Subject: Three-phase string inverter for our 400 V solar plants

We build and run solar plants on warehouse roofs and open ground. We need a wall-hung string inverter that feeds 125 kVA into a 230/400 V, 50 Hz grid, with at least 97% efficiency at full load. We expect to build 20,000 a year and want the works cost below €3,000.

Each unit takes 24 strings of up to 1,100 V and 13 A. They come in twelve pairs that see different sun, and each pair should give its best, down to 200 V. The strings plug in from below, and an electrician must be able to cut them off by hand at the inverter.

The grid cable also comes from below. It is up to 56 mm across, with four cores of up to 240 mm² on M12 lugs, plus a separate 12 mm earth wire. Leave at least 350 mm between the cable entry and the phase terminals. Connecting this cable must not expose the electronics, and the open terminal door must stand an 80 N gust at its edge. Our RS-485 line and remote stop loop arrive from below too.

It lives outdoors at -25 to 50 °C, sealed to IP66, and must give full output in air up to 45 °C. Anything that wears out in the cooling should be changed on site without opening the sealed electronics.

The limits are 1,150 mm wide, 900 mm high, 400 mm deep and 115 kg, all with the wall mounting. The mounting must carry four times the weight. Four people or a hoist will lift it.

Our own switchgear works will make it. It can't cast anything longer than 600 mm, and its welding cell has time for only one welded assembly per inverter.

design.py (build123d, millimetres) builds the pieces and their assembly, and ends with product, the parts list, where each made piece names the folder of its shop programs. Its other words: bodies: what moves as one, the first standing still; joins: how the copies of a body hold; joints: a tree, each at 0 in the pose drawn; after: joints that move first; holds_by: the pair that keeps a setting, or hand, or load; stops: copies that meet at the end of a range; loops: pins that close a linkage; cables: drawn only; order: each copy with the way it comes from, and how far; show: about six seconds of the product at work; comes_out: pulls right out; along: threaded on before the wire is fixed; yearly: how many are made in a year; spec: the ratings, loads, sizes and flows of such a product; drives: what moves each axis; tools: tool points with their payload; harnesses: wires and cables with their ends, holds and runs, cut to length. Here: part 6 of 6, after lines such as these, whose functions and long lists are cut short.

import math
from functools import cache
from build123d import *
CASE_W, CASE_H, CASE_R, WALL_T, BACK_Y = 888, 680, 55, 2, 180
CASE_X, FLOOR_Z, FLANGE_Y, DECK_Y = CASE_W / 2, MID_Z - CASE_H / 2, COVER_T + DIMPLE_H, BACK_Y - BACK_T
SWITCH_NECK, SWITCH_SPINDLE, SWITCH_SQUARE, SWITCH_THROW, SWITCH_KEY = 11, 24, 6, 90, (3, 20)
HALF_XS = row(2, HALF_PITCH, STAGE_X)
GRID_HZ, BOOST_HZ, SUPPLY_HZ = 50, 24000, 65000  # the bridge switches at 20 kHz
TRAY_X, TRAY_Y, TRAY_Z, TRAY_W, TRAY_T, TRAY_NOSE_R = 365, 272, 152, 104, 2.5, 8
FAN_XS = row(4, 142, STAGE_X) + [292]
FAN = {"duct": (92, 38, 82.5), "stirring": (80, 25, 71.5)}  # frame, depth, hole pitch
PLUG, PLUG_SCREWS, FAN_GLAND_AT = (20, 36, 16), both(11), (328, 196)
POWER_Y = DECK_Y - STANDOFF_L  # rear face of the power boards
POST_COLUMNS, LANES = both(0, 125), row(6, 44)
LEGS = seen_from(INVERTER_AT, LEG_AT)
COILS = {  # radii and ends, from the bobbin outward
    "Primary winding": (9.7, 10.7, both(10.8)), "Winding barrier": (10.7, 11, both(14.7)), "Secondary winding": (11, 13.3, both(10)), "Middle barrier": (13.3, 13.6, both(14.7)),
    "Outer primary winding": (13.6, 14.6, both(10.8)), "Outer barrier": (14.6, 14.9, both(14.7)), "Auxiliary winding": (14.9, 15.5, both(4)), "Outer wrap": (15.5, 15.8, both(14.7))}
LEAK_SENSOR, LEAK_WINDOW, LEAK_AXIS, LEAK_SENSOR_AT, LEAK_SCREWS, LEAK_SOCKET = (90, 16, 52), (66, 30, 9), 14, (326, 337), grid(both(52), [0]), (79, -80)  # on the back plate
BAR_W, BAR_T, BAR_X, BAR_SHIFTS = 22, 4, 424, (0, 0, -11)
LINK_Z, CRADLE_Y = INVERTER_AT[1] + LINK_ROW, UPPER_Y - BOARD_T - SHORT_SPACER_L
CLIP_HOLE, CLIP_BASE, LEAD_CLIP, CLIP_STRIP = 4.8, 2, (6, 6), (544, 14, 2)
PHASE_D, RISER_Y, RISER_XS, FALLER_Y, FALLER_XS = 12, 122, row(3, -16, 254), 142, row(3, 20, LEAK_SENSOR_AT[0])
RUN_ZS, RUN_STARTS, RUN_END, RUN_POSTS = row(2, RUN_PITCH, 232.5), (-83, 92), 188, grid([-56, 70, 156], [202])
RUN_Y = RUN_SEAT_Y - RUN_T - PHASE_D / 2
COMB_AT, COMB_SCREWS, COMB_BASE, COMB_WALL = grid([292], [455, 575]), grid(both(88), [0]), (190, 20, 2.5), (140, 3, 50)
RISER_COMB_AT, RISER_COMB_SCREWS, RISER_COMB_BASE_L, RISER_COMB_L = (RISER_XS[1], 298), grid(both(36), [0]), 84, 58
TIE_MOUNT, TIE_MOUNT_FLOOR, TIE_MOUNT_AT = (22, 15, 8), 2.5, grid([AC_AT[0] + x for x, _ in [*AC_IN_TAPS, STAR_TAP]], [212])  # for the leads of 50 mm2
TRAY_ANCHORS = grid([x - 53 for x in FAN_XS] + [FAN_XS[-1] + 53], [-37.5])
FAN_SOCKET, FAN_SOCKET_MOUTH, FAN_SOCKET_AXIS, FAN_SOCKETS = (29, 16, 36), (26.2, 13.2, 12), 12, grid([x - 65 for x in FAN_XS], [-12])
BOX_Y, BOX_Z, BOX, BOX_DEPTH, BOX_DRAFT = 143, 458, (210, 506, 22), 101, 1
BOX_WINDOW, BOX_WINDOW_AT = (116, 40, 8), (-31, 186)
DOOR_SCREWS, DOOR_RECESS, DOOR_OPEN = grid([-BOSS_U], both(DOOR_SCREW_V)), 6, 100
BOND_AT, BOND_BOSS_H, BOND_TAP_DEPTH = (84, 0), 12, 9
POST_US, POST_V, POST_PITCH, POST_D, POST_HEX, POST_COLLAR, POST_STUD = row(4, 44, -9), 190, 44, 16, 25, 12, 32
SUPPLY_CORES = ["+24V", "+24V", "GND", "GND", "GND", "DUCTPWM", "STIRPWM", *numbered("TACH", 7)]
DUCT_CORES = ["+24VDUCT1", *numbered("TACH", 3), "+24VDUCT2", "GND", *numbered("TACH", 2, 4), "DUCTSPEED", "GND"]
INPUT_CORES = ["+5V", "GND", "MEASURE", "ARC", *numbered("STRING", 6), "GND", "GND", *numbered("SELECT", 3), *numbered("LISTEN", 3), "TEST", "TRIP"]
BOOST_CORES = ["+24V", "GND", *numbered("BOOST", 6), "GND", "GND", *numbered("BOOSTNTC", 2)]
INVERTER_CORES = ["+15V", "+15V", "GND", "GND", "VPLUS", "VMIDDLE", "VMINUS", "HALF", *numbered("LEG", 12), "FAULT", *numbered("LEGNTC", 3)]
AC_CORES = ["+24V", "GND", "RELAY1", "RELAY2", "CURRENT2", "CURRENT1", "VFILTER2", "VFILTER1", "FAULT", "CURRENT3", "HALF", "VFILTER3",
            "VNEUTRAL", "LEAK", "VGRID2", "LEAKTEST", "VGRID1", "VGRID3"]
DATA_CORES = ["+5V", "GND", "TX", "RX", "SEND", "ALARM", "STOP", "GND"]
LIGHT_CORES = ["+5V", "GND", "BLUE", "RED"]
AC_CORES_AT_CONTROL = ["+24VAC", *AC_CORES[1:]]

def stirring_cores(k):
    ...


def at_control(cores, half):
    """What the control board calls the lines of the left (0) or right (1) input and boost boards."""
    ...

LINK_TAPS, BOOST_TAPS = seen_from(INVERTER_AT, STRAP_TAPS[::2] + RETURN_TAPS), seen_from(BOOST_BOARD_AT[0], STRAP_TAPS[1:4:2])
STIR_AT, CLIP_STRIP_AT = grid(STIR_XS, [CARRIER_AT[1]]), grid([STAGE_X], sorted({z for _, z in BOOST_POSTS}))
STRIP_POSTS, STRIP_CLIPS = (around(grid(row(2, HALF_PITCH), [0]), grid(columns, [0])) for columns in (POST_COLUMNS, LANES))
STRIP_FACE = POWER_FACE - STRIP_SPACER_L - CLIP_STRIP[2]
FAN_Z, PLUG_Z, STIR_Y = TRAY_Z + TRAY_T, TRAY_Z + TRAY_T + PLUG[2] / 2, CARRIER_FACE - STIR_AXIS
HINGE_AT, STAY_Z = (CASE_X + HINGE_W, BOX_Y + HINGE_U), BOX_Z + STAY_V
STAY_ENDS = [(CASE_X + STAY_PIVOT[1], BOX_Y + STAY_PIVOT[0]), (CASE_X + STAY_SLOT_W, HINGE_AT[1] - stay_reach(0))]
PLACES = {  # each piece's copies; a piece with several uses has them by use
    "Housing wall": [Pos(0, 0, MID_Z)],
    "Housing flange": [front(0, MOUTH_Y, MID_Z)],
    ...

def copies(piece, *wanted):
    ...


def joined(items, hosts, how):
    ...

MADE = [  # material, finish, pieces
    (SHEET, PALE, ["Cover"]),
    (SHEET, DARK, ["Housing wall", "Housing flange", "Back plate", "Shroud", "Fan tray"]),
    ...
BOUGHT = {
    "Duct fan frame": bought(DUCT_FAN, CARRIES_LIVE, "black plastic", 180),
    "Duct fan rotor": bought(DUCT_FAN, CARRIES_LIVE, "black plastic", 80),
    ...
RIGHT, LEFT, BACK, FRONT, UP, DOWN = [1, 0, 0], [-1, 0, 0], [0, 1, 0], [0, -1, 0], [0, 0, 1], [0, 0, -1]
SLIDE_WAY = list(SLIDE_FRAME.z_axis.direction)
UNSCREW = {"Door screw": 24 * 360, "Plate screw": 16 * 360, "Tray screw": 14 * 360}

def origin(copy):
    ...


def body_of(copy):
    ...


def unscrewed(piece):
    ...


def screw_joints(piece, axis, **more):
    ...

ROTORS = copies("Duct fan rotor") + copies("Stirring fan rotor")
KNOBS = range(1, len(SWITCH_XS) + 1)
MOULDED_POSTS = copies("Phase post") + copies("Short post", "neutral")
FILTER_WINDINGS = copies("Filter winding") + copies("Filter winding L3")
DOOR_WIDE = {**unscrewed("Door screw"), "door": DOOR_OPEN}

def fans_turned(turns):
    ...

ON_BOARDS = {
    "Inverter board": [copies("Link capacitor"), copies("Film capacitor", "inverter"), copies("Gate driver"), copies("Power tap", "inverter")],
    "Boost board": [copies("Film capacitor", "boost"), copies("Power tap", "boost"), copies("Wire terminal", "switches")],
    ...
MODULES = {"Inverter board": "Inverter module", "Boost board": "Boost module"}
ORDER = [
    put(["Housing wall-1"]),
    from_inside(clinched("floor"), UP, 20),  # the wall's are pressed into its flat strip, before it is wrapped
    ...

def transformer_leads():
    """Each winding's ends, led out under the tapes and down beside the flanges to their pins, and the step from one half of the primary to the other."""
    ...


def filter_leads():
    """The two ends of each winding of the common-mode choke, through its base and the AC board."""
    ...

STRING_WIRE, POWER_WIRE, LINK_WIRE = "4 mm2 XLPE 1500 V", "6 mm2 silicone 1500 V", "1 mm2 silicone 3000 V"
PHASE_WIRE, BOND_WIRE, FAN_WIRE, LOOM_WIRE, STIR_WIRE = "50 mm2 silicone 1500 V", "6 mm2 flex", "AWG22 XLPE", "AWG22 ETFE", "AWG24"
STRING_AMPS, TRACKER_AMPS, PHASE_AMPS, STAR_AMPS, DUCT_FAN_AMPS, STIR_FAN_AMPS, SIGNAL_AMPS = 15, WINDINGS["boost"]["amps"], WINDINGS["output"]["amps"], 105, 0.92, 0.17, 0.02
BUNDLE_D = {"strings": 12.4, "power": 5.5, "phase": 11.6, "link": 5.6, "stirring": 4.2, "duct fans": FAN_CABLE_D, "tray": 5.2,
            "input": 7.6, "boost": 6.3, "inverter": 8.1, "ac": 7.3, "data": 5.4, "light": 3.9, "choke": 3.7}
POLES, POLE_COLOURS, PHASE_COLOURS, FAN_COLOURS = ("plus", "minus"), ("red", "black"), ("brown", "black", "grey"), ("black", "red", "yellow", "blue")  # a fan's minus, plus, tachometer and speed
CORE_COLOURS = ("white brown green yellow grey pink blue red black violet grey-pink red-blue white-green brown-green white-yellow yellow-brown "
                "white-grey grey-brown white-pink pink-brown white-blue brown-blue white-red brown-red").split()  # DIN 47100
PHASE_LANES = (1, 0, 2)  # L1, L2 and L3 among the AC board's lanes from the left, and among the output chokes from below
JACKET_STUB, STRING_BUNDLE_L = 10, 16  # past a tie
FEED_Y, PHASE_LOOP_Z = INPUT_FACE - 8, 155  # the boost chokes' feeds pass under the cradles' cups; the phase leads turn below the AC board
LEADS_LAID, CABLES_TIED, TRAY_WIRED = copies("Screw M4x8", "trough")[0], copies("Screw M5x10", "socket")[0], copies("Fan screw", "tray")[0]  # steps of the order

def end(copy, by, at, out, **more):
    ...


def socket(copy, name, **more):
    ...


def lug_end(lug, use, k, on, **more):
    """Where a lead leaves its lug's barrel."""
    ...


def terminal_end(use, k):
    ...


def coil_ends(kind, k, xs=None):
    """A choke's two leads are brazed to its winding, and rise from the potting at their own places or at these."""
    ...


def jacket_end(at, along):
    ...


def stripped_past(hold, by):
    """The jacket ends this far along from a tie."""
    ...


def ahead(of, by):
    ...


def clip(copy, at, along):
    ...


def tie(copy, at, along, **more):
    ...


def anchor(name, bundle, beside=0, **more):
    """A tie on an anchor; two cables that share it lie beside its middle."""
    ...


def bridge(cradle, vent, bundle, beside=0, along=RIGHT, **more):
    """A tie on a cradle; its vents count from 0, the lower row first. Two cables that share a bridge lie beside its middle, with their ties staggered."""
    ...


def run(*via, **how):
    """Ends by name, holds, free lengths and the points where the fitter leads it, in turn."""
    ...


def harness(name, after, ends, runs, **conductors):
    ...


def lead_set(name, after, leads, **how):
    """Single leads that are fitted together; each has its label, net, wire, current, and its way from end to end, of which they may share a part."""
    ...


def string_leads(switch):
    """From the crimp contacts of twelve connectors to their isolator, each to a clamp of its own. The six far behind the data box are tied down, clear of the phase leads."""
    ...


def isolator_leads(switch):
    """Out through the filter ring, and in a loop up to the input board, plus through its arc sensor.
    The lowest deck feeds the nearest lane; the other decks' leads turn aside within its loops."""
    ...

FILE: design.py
def boost_leads(half, switched):
    """The feed of each choke comes from the input board, between the link capacitors and through two clips; its other lead drops to the boost board."""
    windings = sorted(range(len(PLACES["Boost winding"])), key=lambda k: tuple(PLACES["Boost winding"][k].position))
    for n, k in enumerate(range(6 * half, 6 * half + 6)):
        coil, lane, clip_y = coil_ends("Boost", windings[k])[switched], HALF_XS[half] + LANES[n], STRIP_FACE - CLIP_BASE - LEAD_CLIP[1] / 2
        (x, _, z), lug = coil["at"], terminal_end("switches" if switched else "chokes", k)
        if switched:
            lug_x, y, lug_z = lug["at"]
            way = [(x, y - 12, z), (lug_x, y - 12, lug_z + 50)] if n % 2 else [(x, y, z)]  # an upper choke's passes in front of the lower one's
            yield f"switch {k + 1}", f"SWITCH{k + 1}", f"{POWER_WIRE} white", TRACKER_AMPS, [coil, *way, ahead(lug, 14), lug]
        else:
            clips = [clip(f"Lead clip-{len(STRIP_CLIPS) * strip + k + 1}", (lane, clip_y, CLIP_STRIP_AT[strip][1]), DOWN) for strip in (1, 0)]
            down_to_lug = [ahead(lug, 40)] if n == 5 else [(lane, FEED_Y, LINK_Z - 25), (lane, FEED_Y, LINK_Z - 46), ahead(lug, 18)]  # the last passes outside the cradle's foot
            yield f"feed {k + 1}", f"OUT_PV{k + 1}", f"{POWER_WIRE} red", TRACKER_AMPS, [
                coil, (x, clip_y, z), (lane, clip_y, CLIP_STRIP_AT[1][1] + 18), *clips, (lane, clip_y, LINK_Z + 40), *down_to_lug, lug]


def round_ac_board(x, y, lane):
    """Down through the leakage sensor, aslant to a tie mount, and round the AC board's lower edge to a lug on its face."""
    (mount_x, mount_z), mount_y = TIE_MOUNT_AT[lane], POWER_Y - TIE_MOUNT[2] - BUNDLE_D["phase"] / 2
    lug = lug_end("Cable lug", "ac", lane, copies("Power tap", "ac")[lane], after=copies("Cable lug", "ac")[lane])
    return [(x, y, (305, 272, 276, 290)[lane]), (mount_x, mount_y, mount_z + 26), tie(f"Tie mount-{lane + 1}", (mount_x, mount_y, mount_z + 4 - TIE_MOUNT[0] / 2), DOWN),
            (mount_x, mount_y, PHASE_LOOP_Z), (mount_x, lug["at"][1], PHASE_LOOP_Z), lug]


def leg_lug(k):
    return lug_end("Cable lug", "legs", k, copies("Power tap", "inverter")[len(LINK_TAPS) + k])


def phase_leads():
    """Each output choke's two leads, through the combs: from its bridge leg, and on to the AC board. The top choke's slant out to their lanes, which lie beside the window.
    The star lead takes the three legs' ripple back to the link's middle."""
    for k, lane in enumerate(PHASE_LANES):
        lug, riser, faller, wire, top = leg_lug(k), RISER_XS[k], FALLER_XS[lane], f"{PHASE_WIRE} {PHASE_COLOURS[k]}", lane == max(PHASE_LANES)
        first, last = coil_ends("Output", lane, None if top else (riser, faller))
        up, down = ([(coil["at"][0], y, coil["at"][2]), *[(x, y, COMB_AT[1][1] + 20)] * top] for coil, x, y in [(first, riser, RISER_Y), (last, faller, FALLER_Y)])
        if k < len(RUN_ZS):
            way = [ahead(lug, 12), (RUN_STARTS[k] - 12, RUN_Y, RUN_ZS[k]), clip("Lead trough-1", (RUN_END - 20, RUN_Y, RUN_ZS[k]), RIGHT), (riser, RISER_Y, RUN_ZS[k])]
        else:
            way = [(riser, *lug["at"][1:]), (riser, RISER_Y, RISER_COMB_AT[1])]
        yield f"leg {k + 1}", f"OUT{k + 1}", wire, PHASE_AMPS, [lug, *way, *up[::-1], first]
        yield f"L{k + 1}", f"BRIDGE_FILTER{k + 1}", wire, PHASE_AMPS, [last, *down, *round_ac_board(faller, FALLER_Y, lane)]
    lug, x, y = leg_lug(len(LEGS)), sum(FALLER_XS[:2]) / 2, FALLER_Y + 15
    yield "star", "M>STAR", f"{PHASE_WIRE} white", STAR_AMPS, [lug, ahead(lug, 12), (x - 66, y, LINK_Z), (x, y, LINK_Z), *round_ac_board(x, y, len(LEGS))]


def neutral_lead():
    """Held in the terminal block's hollow by a dab of silicone, so that the gasket can't trap it; then through the window between the sleeves of L2 and L3, and over the bars.
    It carries surges and the X capacitors' current only."""
    lug, far = lug_end("Neutral lug", "", 0, copies("Short post", "neutral")[0]), terminal_end("neutral", 0)
    y, z = BOX_Y + sum(POST_US[1:3]) / 2, BOX_Z + BOX_WINDOW_AT[1]
    dab = {"by": "glue", "on": "Terminal block-1", "at": [CASE_X + 27, y + 32, z - 38], "along": [0, -4, 1]}
    return "neutral", "NEUTRAL", f"{POWER_WIRE} blue", 0.3, [lug, 50, dab, 145, (CASE_X + 1, y, z), (BAR_X + 8, y, z + 24), anchor("neutral", "power"), 85, (372, 112, 722), far]


def door_strap():
    box, door = (lug_end("Ring lug", use, 0, copy) for use, copy in [("box", "AC box-1"), ("door", "AC door-1")])
    return "door", "PE", f"{BOND_WIRE} green-yellow", 0, [box, 190, (CASE_X + 56, BOX_Y + BOND_AT[0] - 8, BOX_Z - 90), door]


def core_amps(net, cores, amps):
    return round(amps / cores.count(net), 2) if net == "GND" or net[0] == "+" else SIGNAL_AMPS


def multicore(name, after, ends, cores, amps, *way, mm2=0.14, kind="screened cable", first_nets=None):
    """A cable rated for 105 C from plug to plug, pin for pin; where its cores must turn right behind a plug, its jacket ends early.
    At both ends a screen's drain wire joins the ground core under a shrink sleeve."""
    (first, last), way, pins = ends, list(way), range(1, len(cores) + 1)
    nets = [net if net == core else f"{net}>{core}" for net, core in zip(first_nets or cores, cores)]
    currents = amps if isinstance(amps, list) else [core_amps(core, cores, amps) for core in cores]
    jacket, wires = [first, last], []
    for side, (plug, k) in enumerate([(first, 1), (last, -2)]):
        if isinstance(way[k], dict) and way[k].get("by") == "strip":
            jacket[side] = f"jacket at {plug}"
            ends, way[k] = {**ends, jacket[side]: way[k]}, jacket[side]
            wires += [[net, f"{plug}.{pin}", f"{way[k]}.{pin}", f"{mm2} mm2 {colour}", current] for pin, net, colour, current in zip(pins, nets, CORE_COLOURS, currents)]
            nets = cores
    listed = [[net, str(pin), str(pin), colour, current] for pin, net, colour, current in zip(pins, nets, CORE_COLOURS, currents)]
    return harness(name, after, ends, [run(first, *way, last)], wires=wires, cables=[{"kind": f"{len(cores)}x{mm2} {kind}", "from": jacket[0], "to": jacket[1], "cores": listed}])


def control_cable(name, board_copy, cores, amps, *way, after=CABLES_TIED, **how):
    """One whose far plug is covered later is plugged there first, and waits for the control board."""
    label = {"keyed": f"labelled {name}; wired pin for pin, so that either end fits"}
    ends = {"control": socket("Control board-1", name, after=CABLES_TIED, **label), name: socket(board_copy, "control", **label)}
    return multicore(f"Control to {name}", after, ends, cores, amps, *way, **how)


def supply_jumper():
    """A loop of single wires between neighbouring sockets."""
    label = {"keyed": "wired pin for pin, so that either end fits"}
    ends = {"supply": socket("Supply board-1", "control", **label), "control": socket("Control board-1", "supply", **label)}
    wires = [[net, f"supply.{pin}", f"control.{pin}", {"+24V": "AWG20 red", "GND": "AWG20 black"}.get(net, "AWG24 white"), core_amps(net, SUPPLY_CORES, 2.5)]
             for pin, net in enumerate(SUPPLY_CORES, 1)]
    return harness("Supply to control", CABLES_TIED, ends, [run("supply", 80, "control")], wires=wires)


def link_lead():
    """It lies ahead of the supply's fuse, so it is laid short-circuit-proof: 3 kV wire in a glass sleeve, tied to plastics only. Its housings' two middle ways stay empty."""
    label = {"keyed": "wired pin for pin, so that either end fits"}
    ends = {"link": socket("Inverter board-1", "link", **label), "supply": socket("Supply board-1", "link", after=CABLES_TIED, **label)}
    way = run("link", 140, (-368, 100, 408), (-362, 70, 402), bridge(1, 5, "link", after=CABLES_TIED), 125, (-296, 62, 440), "supply", cover="white sleeve")
    return harness("Link to supply", "Spacer-1", ends, [way], wires=[[net, f"link.{pin}", f"supply.{pin}", f"{LINK_WIRE} {colour}", 0.5] for pin, net, colour in zip((1, 2), "PN", POLE_COLOURS)])


def fan_lead(name, after, fan, plug, nets, wire, amps, *way):
    wires = [[net, f"fan.{pin}", f"plug.{pin}", f"{wire} {colour}", core_amps(net, nets, amps)] for pin, (net, colour) in enumerate(zip(nets, FAN_COLOURS), 1)]
    return harness(name, after, {"fan": fan, "plug": plug}, [run("fan", *way, "plug", cover="sleeve")], wires=wires)


def stirring_lead(k, *way):
    (x, z), (size, depth, _) = STIR_AT[k - 1], FAN["stirring"]
    fan = end(f"Stirring fan frame-{k}", "lead", (x + depth - 4, STIR_Y - 12, z - size / 2), DOWN)
    return fan_lead(f"Stirring fan {k}", CABLES_TIED, fan, socket("Supply board-1", f"stirring {k}", keyed=f"labelled fan {k}"), stirring_cores(k), STIR_WIRE, STIR_FAN_AMPS, *way)


def duct_fan_nets(k):
    return ["GND", f"+24VDUCT{1 + (k > 3)}", f"TACH{k}", "DUCTSPEED"]


def duct_fan_lead(k):
    """All five are alike, each with a sealed plug beside its fan, so that one fan can be changed."""
    (size, depth, _), (x, y, z) = FAN["duct"], origin(f"Fan socket-{k}")
    fan = end(f"Duct fan frame-{k}", "lead", (FAN_XS[k - 1] - size / 2, TRAY_Y, FAN_Z + depth - 6), LEFT)
    plug = end(f"Fan socket-{k}", "Superseal 4", (x, y + FAN_SOCKET[2] / 2, z + FAN_SOCKET_AXIS), BACK, row=RIGHT)
    return fan_lead(f"Duct fan {k}", TRAY_WIRED, fan, plug, duct_fan_nets(k), FAN_WIRE, DUCT_FAN_AMPS, 72, (x - 6, TRAY_Y + 28, FAN_Z + depth - 6))


def tray_loom():
    """Of thin-walled wire, along the fans' front faces, so that it clears the side rail as the tray is drawn.
    Each feed and its return are shared out at welded splices in adhesive shrink sleeve, and the speed line at both."""
    ties = {k: anchor(f"tray {k}", "tray") for k in range(1, len(TRAY_ANCHORS) + 1)}
    ends = {"plug": end("Fan tray-1", "mould", (TRAY_X - 8, TRAY_Y - PLUG[1] / 2, PLUG_Z), FRONT, drawn="Tray plug-1", row=UP)}
    speed, returns = DUCT_CORES.index("DUCTSPEED") + 1, [pin for pin, net in enumerate(DUCT_CORES, 1) if net == "GND"]
    minus, plus, tach, pwm = (f"{LOOM_WIRE} {colour}" for colour in FAN_COLOURS)
    wires = [["DUCTSPEED", f"plug.{speed}", "splices 2.3", pwm, SIGNAL_AMPS], ["DUCTSPEED", "splices 2.3", "splices 1.3", pwm, SIGNAL_AMPS]]
    for n, fans in enumerate([(1, 2, 3), (4, 5)], 1):
        splices, feed, amps = f"splices {n}", f"+24VDUCT{n}", round(len(fans) * DUCT_FAN_AMPS, 2)
        ends[splices] = {"by": "splice", "body": "fan tray", "at": [FAN_XS[fans[-1] - 1], *ties[1]["at"][1:]], "along": LEFT}
        wires += [["GND", f"plug.{returns[n - 1]}", f"{splices}.1", minus, amps], [feed, f"plug.{DUCT_CORES.index(feed) + 1}", f"{splices}.2", plus, amps]]
        for k in fans:
            x, y, z = origin(f"Fan socket-{k}")
            ends[f"fan {k}"] = end("Fan tray-1", "Superseal 4", (x, y - FAN_SOCKET[2] / 2, z + FAN_SOCKET_AXIS), FRONT, drawn=f"Fan socket-{k}", row=RIGHT)
            wires += [["GND", f"{splices}.1", f"fan {k}.1", minus, DUCT_FAN_AMPS], [feed, f"{splices}.2", f"fan {k}.2", plus, DUCT_FAN_AMPS],
                      [f"TACH{k}", f"plug.{DUCT_CORES.index(f'TACH{k}') + 1}", f"fan {k}.3", tach, SIGNAL_AMPS], ["DUCTSPEED", f"{splices}.3", f"fan {k}.4", pwm, SIGNAL_AMPS]]
    trunk = run(ties[6], "splices 2", ties[5], ties[4], "splices 1", ties[3], ties[2], ties[1], cover="braid", dressed=True)
    return harness("Fan tray loom", TRAY_WIRED, ends, [run("plug", 42, ties[6]), trunk, *[run(ties[k], 28, f"fan {k}") for k in range(1, len(FAN_XS) + 1)]], wires=wires)


def duct_fan_cable():
    """From the tray's socket in through the gland; its contacts are crimped beforehand, and their housing goes on inside the chamber."""
    x, z = FAN_GLAND_AT
    ends = {"socket": end("Socket bracket-1", "mould", (TRAY_X + 5.5, TRAY_Y, FAN_Z + PLUG[2]), UP, drawn="Tray socket-1"), "supply": socket("Supply board-1", "duct fans", fitted_in_place=True)}
    fans = {1: 3, 5: 2, 6: 3, 10: 2}  # on the pins of each feed and its return
    amps = [round(fans.get(pin, 0) * DUCT_FAN_AMPS, 2) or SIGNAL_AMPS for pin in range(1, len(DUCT_CORES) + 1)]
    return multicore("Duct fan cable", CABLES_TIED, ends, DUCT_CORES, amps,
                     130, (352, 256, 212), clip("Fan gland-1", (x, BACK_Y + 18, z), FRONT), 290, (x, 96, z - 1), (280, 54, 172), (224, 58, 168), anchor("lower drop", "duct fans", 3),
                     117, anchor("upper drop", "duct fans", -2), 102, bridge(2, 9, "duct fans", -1), 87.5, bridge(2, 7, "duct fans"), 88, bridge(2, 5, "duct fans"),
                     125, jacket_end((-148, 68, 442), (-2, 0, 3)), 35, mm2=0.5, kind="PUR cable")


def control_cables():
    """One to each board. They cross the fans' cables square, in front of them, and reach the power boards between the lanes of the chokes' leads."""
    tied, stub = {"after": CABLES_TIED}, JACKET_STUB
    last = bridge(1, 4, "input", along=(-1, 0, -1), **tied)
    yield control_cable("input 1", "Input board-1", INPUT_CORES, 0.3, 42, jacket_end((-78, 56, 448), (-1, 0, -2)), 113, (-106, 56, 402), last, stub, stripped_past(last, stub), 55,
                        first_nets=at_control(INPUT_CORES, 0), after="Control board-1")
    yield control_cable("input 2", "Input board-2", INPUT_CORES, 0.3, 38, jacket_end((-40, 60, 446), DOWN), 114, (-36, 60, 400), bridge(2, 1, "input", 2, **tied), 86.5,
                        bridge(2, 3, "input", -3, (3, 0, -1), **tied), 43, jacket_end((129.5, 70, 336), (3, 0, -2)), 40, first_nets=at_control(INPUT_CORES, 1), after="Control board-1")
    last = anchor("boost 1", "boost")
    yield control_cable("boost 1", "Boost board-1", BOOST_CORES, 0.25, 36, jacket_end((-54, 66, 584), UP), 150, (-78, 98, 644), last, stub, stripped_past(last, stub), 50,
                        first_nets=at_control(BOOST_CORES, 0), after=LEADS_LAID)
    last = anchor("boost 2", "boost")
    yield control_cable("boost 2", "Boost board-2", BOOST_CORES, 0.25, 40, jacket_end((-2, 58, 570), (4, -1, 0)), 116, anchor("boost and choke", "boost", 2, **tied), 88,
                        anchor("pillar", "boost", 2, **tied), 135, (176, 90, 654), last, 2 * stub, stripped_past(last, 2 * stub), 50, first_nets=at_control(BOOST_CORES, 1), after=LEADS_LAID)
    post_x, _, post_z = origin("Spacer-3")
    first, last = anchor("inverter at control", "inverter", **tied), tie("Spacer-3", (post_x - 5.5, 130, post_z - 6.5), (-1, 1, 1))
    yield control_cable("inverter", "Inverter board-1", INVERTER_CORES, 1.2, 55, stripped_past(first, 2 * stub), 2 * stub, first, 185, (-68, 46, 418), anchor("inverter", "inverter", **tied),
                        230, (-88, 58, 220), (-90, 92, 174), last, stub, stripped_past(last, stub), 40, after="Spacer-1")
    yield control_cable("ac", "AC board-1", AC_CORES, 1.2, 38, jacket_end((104, 56, 506), (0, -1, -2)), 37, anchor("ac at control", "ac"), 135, (102, 56, 400), bridge(2, 4, "ac", along=(2, 0, -1)), 72,
                        anchor("ac", "ac"), 46, jacket_end((248, 70, 339), (2, 1, 0)), 38, first_nets=AC_CORES_AT_CONTROL)
    yield control_cable("data", "Data board-1", DATA_CORES, 0.3, 32, jacket_end((92, 70, 446), (1, 0, -3)), 69, bridge(2, 9, "data", 6.5), 110, anchor("upper drop", "data", 5),
                        117, anchor("lower drop", "data", -4), 106, (204, 42, 170))
    yield control_cable("light", "Light board-1", LIGHT_CORES, 0.2, 130, (-88, 54, 582), anchor("light", "light"), 300, (-50, 24, 484), kind="cable")  # its loop lets the cover be held off and unplugged

# Supplies
#   24 strings, 180 to 1100 V DC, 15 A each: connectors, isolators, filter rings, input boards. Plus goes on through chokes, boost boards and straps to the link, minus through the return pillars.
#   Link, 600 to 1100 V DC, 210 A: bridge legs, output chokes, leakage sensor, AC board, bars, posts. Grid 230/400 V, 181 A, behind the plant's 250 A breaker.
#   Each half of the link has ten film capacitors for its ripple of 120 A at most; the bridge's modulation keeps the middle level.
#   A lead from the filter's star point to the link's middle keeps the switching ripple off the strings and out of the earth.
#   Auxiliary, 24 V 10 A (7.4 A drawn at most) from the link by the supply board, behind its fuse: fans, and the control board, which makes 15, 5 and 3.3 V of it and fuses the relay coils (2 A) and the boost gate drive (1 A).
# Loads and inputs
#   Duct fans (5 x 22 W), on two fuses of 5 A: supply board, gland, socket, tray plug, loom, a sealed plug for each. Stirring fans (2 x 4 W), on a fuse of 1 A: their leads reach the supply board.
#   Gate drivers, module and choke thermistors, current and voltage sensors, arc detection, relay coils, status light, data port and its remote stop input: a multicore cable from the control board to each board.
#   Neutral is sensed by the AC board. The housing is earthed by its post and two outer screws, the door by a strap, the arresters and the control board by their standoffs.
#   A desaturated bridge switch or 350 A in a phase (FAULT), 50 A in a boost choke or 1145 V on the link (TRIP) stop all switching in hardware.
#   Both controllers read leakage, grid and remote stop, and each holds one bank of relays; the leakage sensor is tried by its test winding before they close.
#   The installer's cables end at the string connectors, the five studs and the data board's three terminal blocks.
HARNESSES = [
    lead_set("Output chokes", LEADS_LAID, phase_leads(), dressed=True),
    *[lead_set(f"Boost chokes {half + 1}, switched", copies("Ring lug", "switches")[0], boost_leads(half, True), dressed=True) for half in range(2)],
    *[lead_set(f"Boost chokes {half + 1}, feeds", copies("Ring lug", "chokes")[0], boost_leads(half, False), dressed=True) for half in range(2)],
    *[lead_set(f"Isolator {k}", "Switch body-1", [*string_leads(k - 1), *isolator_leads(k - 1)]) for k in KNOBS],
    lead_set("Neutral", "@terminals", [neutral_lead()]),
    lead_set("Door strap", copies("Ring lug", "box")[0], [door_strap()]),
    link_lead(),
    supply_jumper(),
    duct_fan_cable(),
    tray_loom(),
    *[duct_fan_lead(k) for k in range(1, len(FAN_XS) + 1)],
    stirring_lead(1, 145, (-290, 46, 412), bridge(1, 7, "stirring"), 90),
    stirring_lead(2, 150, (164, 56, 400), (130, 68, 388), bridge(2, 8, "stirring", -6), 88, bridge(2, 6, "stirring", -6), 147, bridge(1, 9, "stirring"), 100),
    *control_cables(),
    multicore("Leakage sensor", "@ac board 1", {"sensor": end("Leakage sensor-1", "lead", (LEAK_SENSOR_AT[0] + LEAK_SENSOR[0] / 2, FALLER_Y, LEAK_SENSOR_AT[1]), RIGHT), "plug": socket("AC board-1", "leakage")},
              ["+5V", "GND", "LEAK", "LEAKTEST"], 0.03, 115, (420, 110, LEAK_SENSOR_AT[1]), jacket_end((394, 80, LEAK_SENSOR_AT[1]), LEFT), 32),
    multicore("Choke thermistor", LEADS_LAID, {"probe": end("Choke thermistor-1", "lead", origin("Choke thermistor-1"), FRONT), "plug": socket("Control board-1", "choke", after=CABLES_TIED)},
              ["CHOKENTC", "GND"], SIGNAL_AMPS, 110, anchor("choke", "choke"), 150, (186, 70, 670), anchor("pillar", "choke", -3.2, after=CABLES_TIED), 100,
              anchor("boost and choke", "choke", -3.2, after=CABLES_TIED), 130, kind="screened PTFE cable"),
]

product = {
    "name": "Three-phase solar string inverter, 125 kW",
    "yearly": 20000,
    "pieces": {**{piece: {"folder": piece.lower().replace(" ", "_"), "material": material, "finish": finish} for material, finish, pieces in MADE for piece in pieces}, **BOUGHT},
    "bodies": {
        "housing": ["Housing wall-1"],
        "door": ["AC door-1", "Door gasket-1", "Stay rail-1", *copies("Hinge pin"), *copies("Rail washer"), *copies("Screw M4x8", "door"),
                 *copies("Ring lug", "door"), *copies("Terminal screw", "door"), *copies("Door screw ring")],
        "stay": ["Stay-1", *copies("Stay screw"), *copies("Stay wave washer"), *copies("Stay shim"), *copies("Stay lock nut")],
        "sealing plate": ["Sealing plate-1", "Plate gasket-1", "Cable cone-1", *copies("Small cone")],
        "fan tray": ["Fan tray-1", "Tray plug-1", *copies("Duct fan frame"), *copies("Fan screw", "tray"), *copies("Small screw", "plug"), *copies("Fan socket"),
                     *copies("Short standoff", "tray"), *copies("Tie anchor", "tray"), *copies("Screw M4x8", "tray anchors")],
        **{f"isolator {k}": [f"Switch knob-{k}", f"Switch spindle-{k}", f"Knob screw-{k}"] for k in KNOBS},
        **{body_of(copy): [copy] for copy in ROTORS + [copy for piece in UNSCREW for copy in copies(piece)]},
    },
    "joins": [
        *joined(["Housing flange-1", "Back plate-1"], "Housing wall", "weld"),  # laser seams, tight all round
        # Nuts and standoffs are clinched: the sheet flows into a knurl and an undercut on each shank
        *joined(copies("Blind nut M6", "flange"), "Housing flange", "press"),
        *joined(copies("Blind nut M6", "floor", "side") + copies("Blind nut M5", "floor") + copies("Blind standoff", "floor"), "Housing wall", "press"),
        *joined(copies("Blind nut M6", "back") + copies("Blind nut M5", "back") + copies("Blind standoff", "back"), "Back plate", "press"),
        *joined(copies("Clinch nut"), "Shroud", "press"),
        *joined(copies("Short standoff", "carrier"), "Carrier", "press"),
        *joined(copies("Short standoff", "tray"), "Fan tray", "press"),
        *joined(copies("Hinge pin"), "AC door", "press"),
        *[["Terminal block-1", post, "overmould"] for post in MOULDED_POSTS],
        *joined(["Cover gasket-1", "Light guide-1", "Badge-1"], "Cover", "glue"),
        ["Rating label-1", "Housing wall-1", "glue"],
        ["Door gasket-1", "AC door-1", "glue"],
        ["Plate gasket-1", "Sealing plate-1", "glue"],
        *joined(["Terminal gasket-1", *copies("Window edging")], "AC box", "glue"),
        ["Air baffle-1", "Shroud-1", "glue"],
        *joined(["Cable cone-1", *copies("Small cone")], "Sealing plate", "snap"),
        *[join for kind in ("Boost", "Output") for piece, host in [("core", "winding"), ("winding", "potting"), ("pad", "box"), ("potting", "box")]
          for join in joined(copies(f"{kind} {piece}"), f"{kind} {host}", "glue")],
        ["Choke thermistor-1", copies("Output core")[-1], "glue"],
        *joined(copies("Cradle pad"), "Capacitor cradle", "glue"),
        *joined(copies("Lead clip"), "Clip strip", "snap"),
        *joined(copies("Fan socket"), "Fan tray", "snap"),
        *joined(copies("Transformer pin"), "Transformer bobbin", "press"),
        *joined(copies("Transformer pin"), "Supply board", "solder"),
        *joined(copies("Transformer core"), "Transformer bobbin", "glue"),
        [*copies("Transformer core"), "glue"],
        # These windings are wound tight and set in varnish
        *[[f"{outer}-1", f"{inner}-1", "glue"] for inner, outer in zip(["Transformer bobbin", *COILS], COILS)],
        *joined([*FILTER_WINDINGS, "Filter base-1"], "Filter core", "glue"),
        *[join for piece, module in MODULES.items() for join in joined(copies(module), piece, "press")],
        *[join for piece, kinds in ON_BOARDS.items() for names in kinds for join in joined(names, piece, "solder")],
    ],
    "joints": [
        {"name": "door", "type": "hinge", "on": "housing", "moves": "door", "at": [*HINGE_AT, BOX_Z], "axis": UP, "range": [0, DOOR_OPEN],
         "after": unscrewed("Door screw"), "holds_by": ["Stay wave washer-2", "Stay rail-1"]},
        {"name": "stay", "type": "hinge", "on": "housing", "moves": "stay", "at": [*STAY_ENDS[0], STAY_Z], "axis": UP},
        {"name": "sealing plate", "type": "slide", "on": "housing", "moves": "sealing plate", "at": origin("Sealing plate-1"), "axis": SLIDE_WAY, "range": [0, 90],
         "comes_out": True, "after": {**DOOR_WIDE, **unscrewed("Plate screw")}},
        {"name": "fan tray", "type": "slide", "on": "housing", "moves": "fan tray", "at": origin("Fan tray-1"), "axis": LEFT, "range": [0, 770],
         "comes_out": True, "after": unscrewed("Tray screw")},
        *screw_joints("Door screw", RIGHT),
        *screw_joints("Plate screw", SLIDE_WAY, after=DOOR_WIDE),
        *screw_joints("Tray screw", LEFT),
        *[{"name": f"isolator {k}", "type": "hinge", "on": "housing", "moves": f"isolator {k}", "at": origin(f"Switch spindle-{k}"), "axis": DOWN,
           "range": [0, SWITCH_THROW], "holds_by": [f"Switch spindle-{k}", f"Switch body-{k}"]} for k in KNOBS],
        *[{"name": body_of(copy), "type": "hinge", "on": on, "moves": body_of(copy), "at": origin(copy), "axis": axis}
          for piece, on, axis in [("Duct fan rotor", "fan tray", UP), ("Stirring fan rotor", "housing", RIGHT)] for copy in copies(piece)],
    ],
    "stops": [
        {"joint": "door", "at": 0, "between": ["AC door-1", "AC box-1"]},
        {"joint": "door", "at": DOOR_OPEN, "between": ["Stay rail-1", "Stay screw-2"]},
        {"joint": "sealing plate", "at": 0, "between": ["Sealing plate-1", "AC box-1"]},
        {"joint": "fan tray", "at": 0, "between": ["Fan tray-1", "Shroud-1"]},
        *[{"joint": f"isolator {k}", "at": at, "between": [f"Switch spindle-{k}", f"Switch body-{k}"]} for k in KNOBS for at in (0, SWITCH_THROW)],
    ],
    "loops": [{"between": ["door", "stay"], "type": "slot", "at": [*STAY_ENDS[1], STAY_Z], "axis": UP, "along": BACK}],
    "drives": [{"joint": body_of(copy), "by": [copy.replace("rotor", "frame"), copy], "rated": torque, "peak": 2 * torque, "speed": rpm * 6, "brake": False}
               for piece, torque, rpm in [("Duct fan rotor", 0.02, 7000), ("Stirring fan rotor", 0.006, 4000)] for copy in copies(piece)],
    "harnesses": HARNESSES,
    "cables": [*filter_leads(), *transformer_leads()],  # the windings' own ends, formed by the winder
    "order": ORDER,
    "show": [
        {"light": True, "seconds": 0.5},
        {"move": fans_turned(4), "seconds": 1.5, "steady": True},
        {"move": {**{f"isolator {k}": SWITCH_THROW for k in KNOBS}, **fans_turned(5)}, "seconds": 0.5, "steady": True},
        {"move": {**unscrewed("Door screw"), **unscrewed("Tray screw"), **fans_turned(5.5)}, "seconds": 0.5, "steady": True},
        {"move": {"door": DOOR_OPEN, "fan tray": 480}, "seconds": 2},
        {"move": unscrewed("Plate screw"), "seconds": 0.5},
        {"move": {"sealing plate": 60}, "seconds": 1},
    ],
    "spec": {
        "size": [1020, 360, 795], "grams": 102000,
        "volts": 400, "amps": 181.1, "hz": GRID_HZ, "watts": 125000, "watts_lost": 3000, "ka": 10, "cooling": "forced air", "ip": "IP66",  # loss and fault current are estimates
        "mates": [["PV plus-1", "PV male"], ["PV minus-1", "PV female"], ["Phase post-1", "stud M12"], ["Short post-2", "stud M12"],
                  ["Data box-1", "gland hole M25"], ["Data gland-1", "gland M25"], ["Inverter module-1", "module 17"], ["Heat sink-1", "sink 17"], ["Cable lug-1", "lug M6"],
                  ["Transformer core-1", "ETD core 49"], ["Transformer bobbin-1", "ETD bobbin 49"]],
        "loads": [{"joint": "door", "newtons": 100}],
        "swap": {"pull": LEFT, "grip": "Fan tray-1", "release": "screws", "live": False, "tools": True},
    },
}
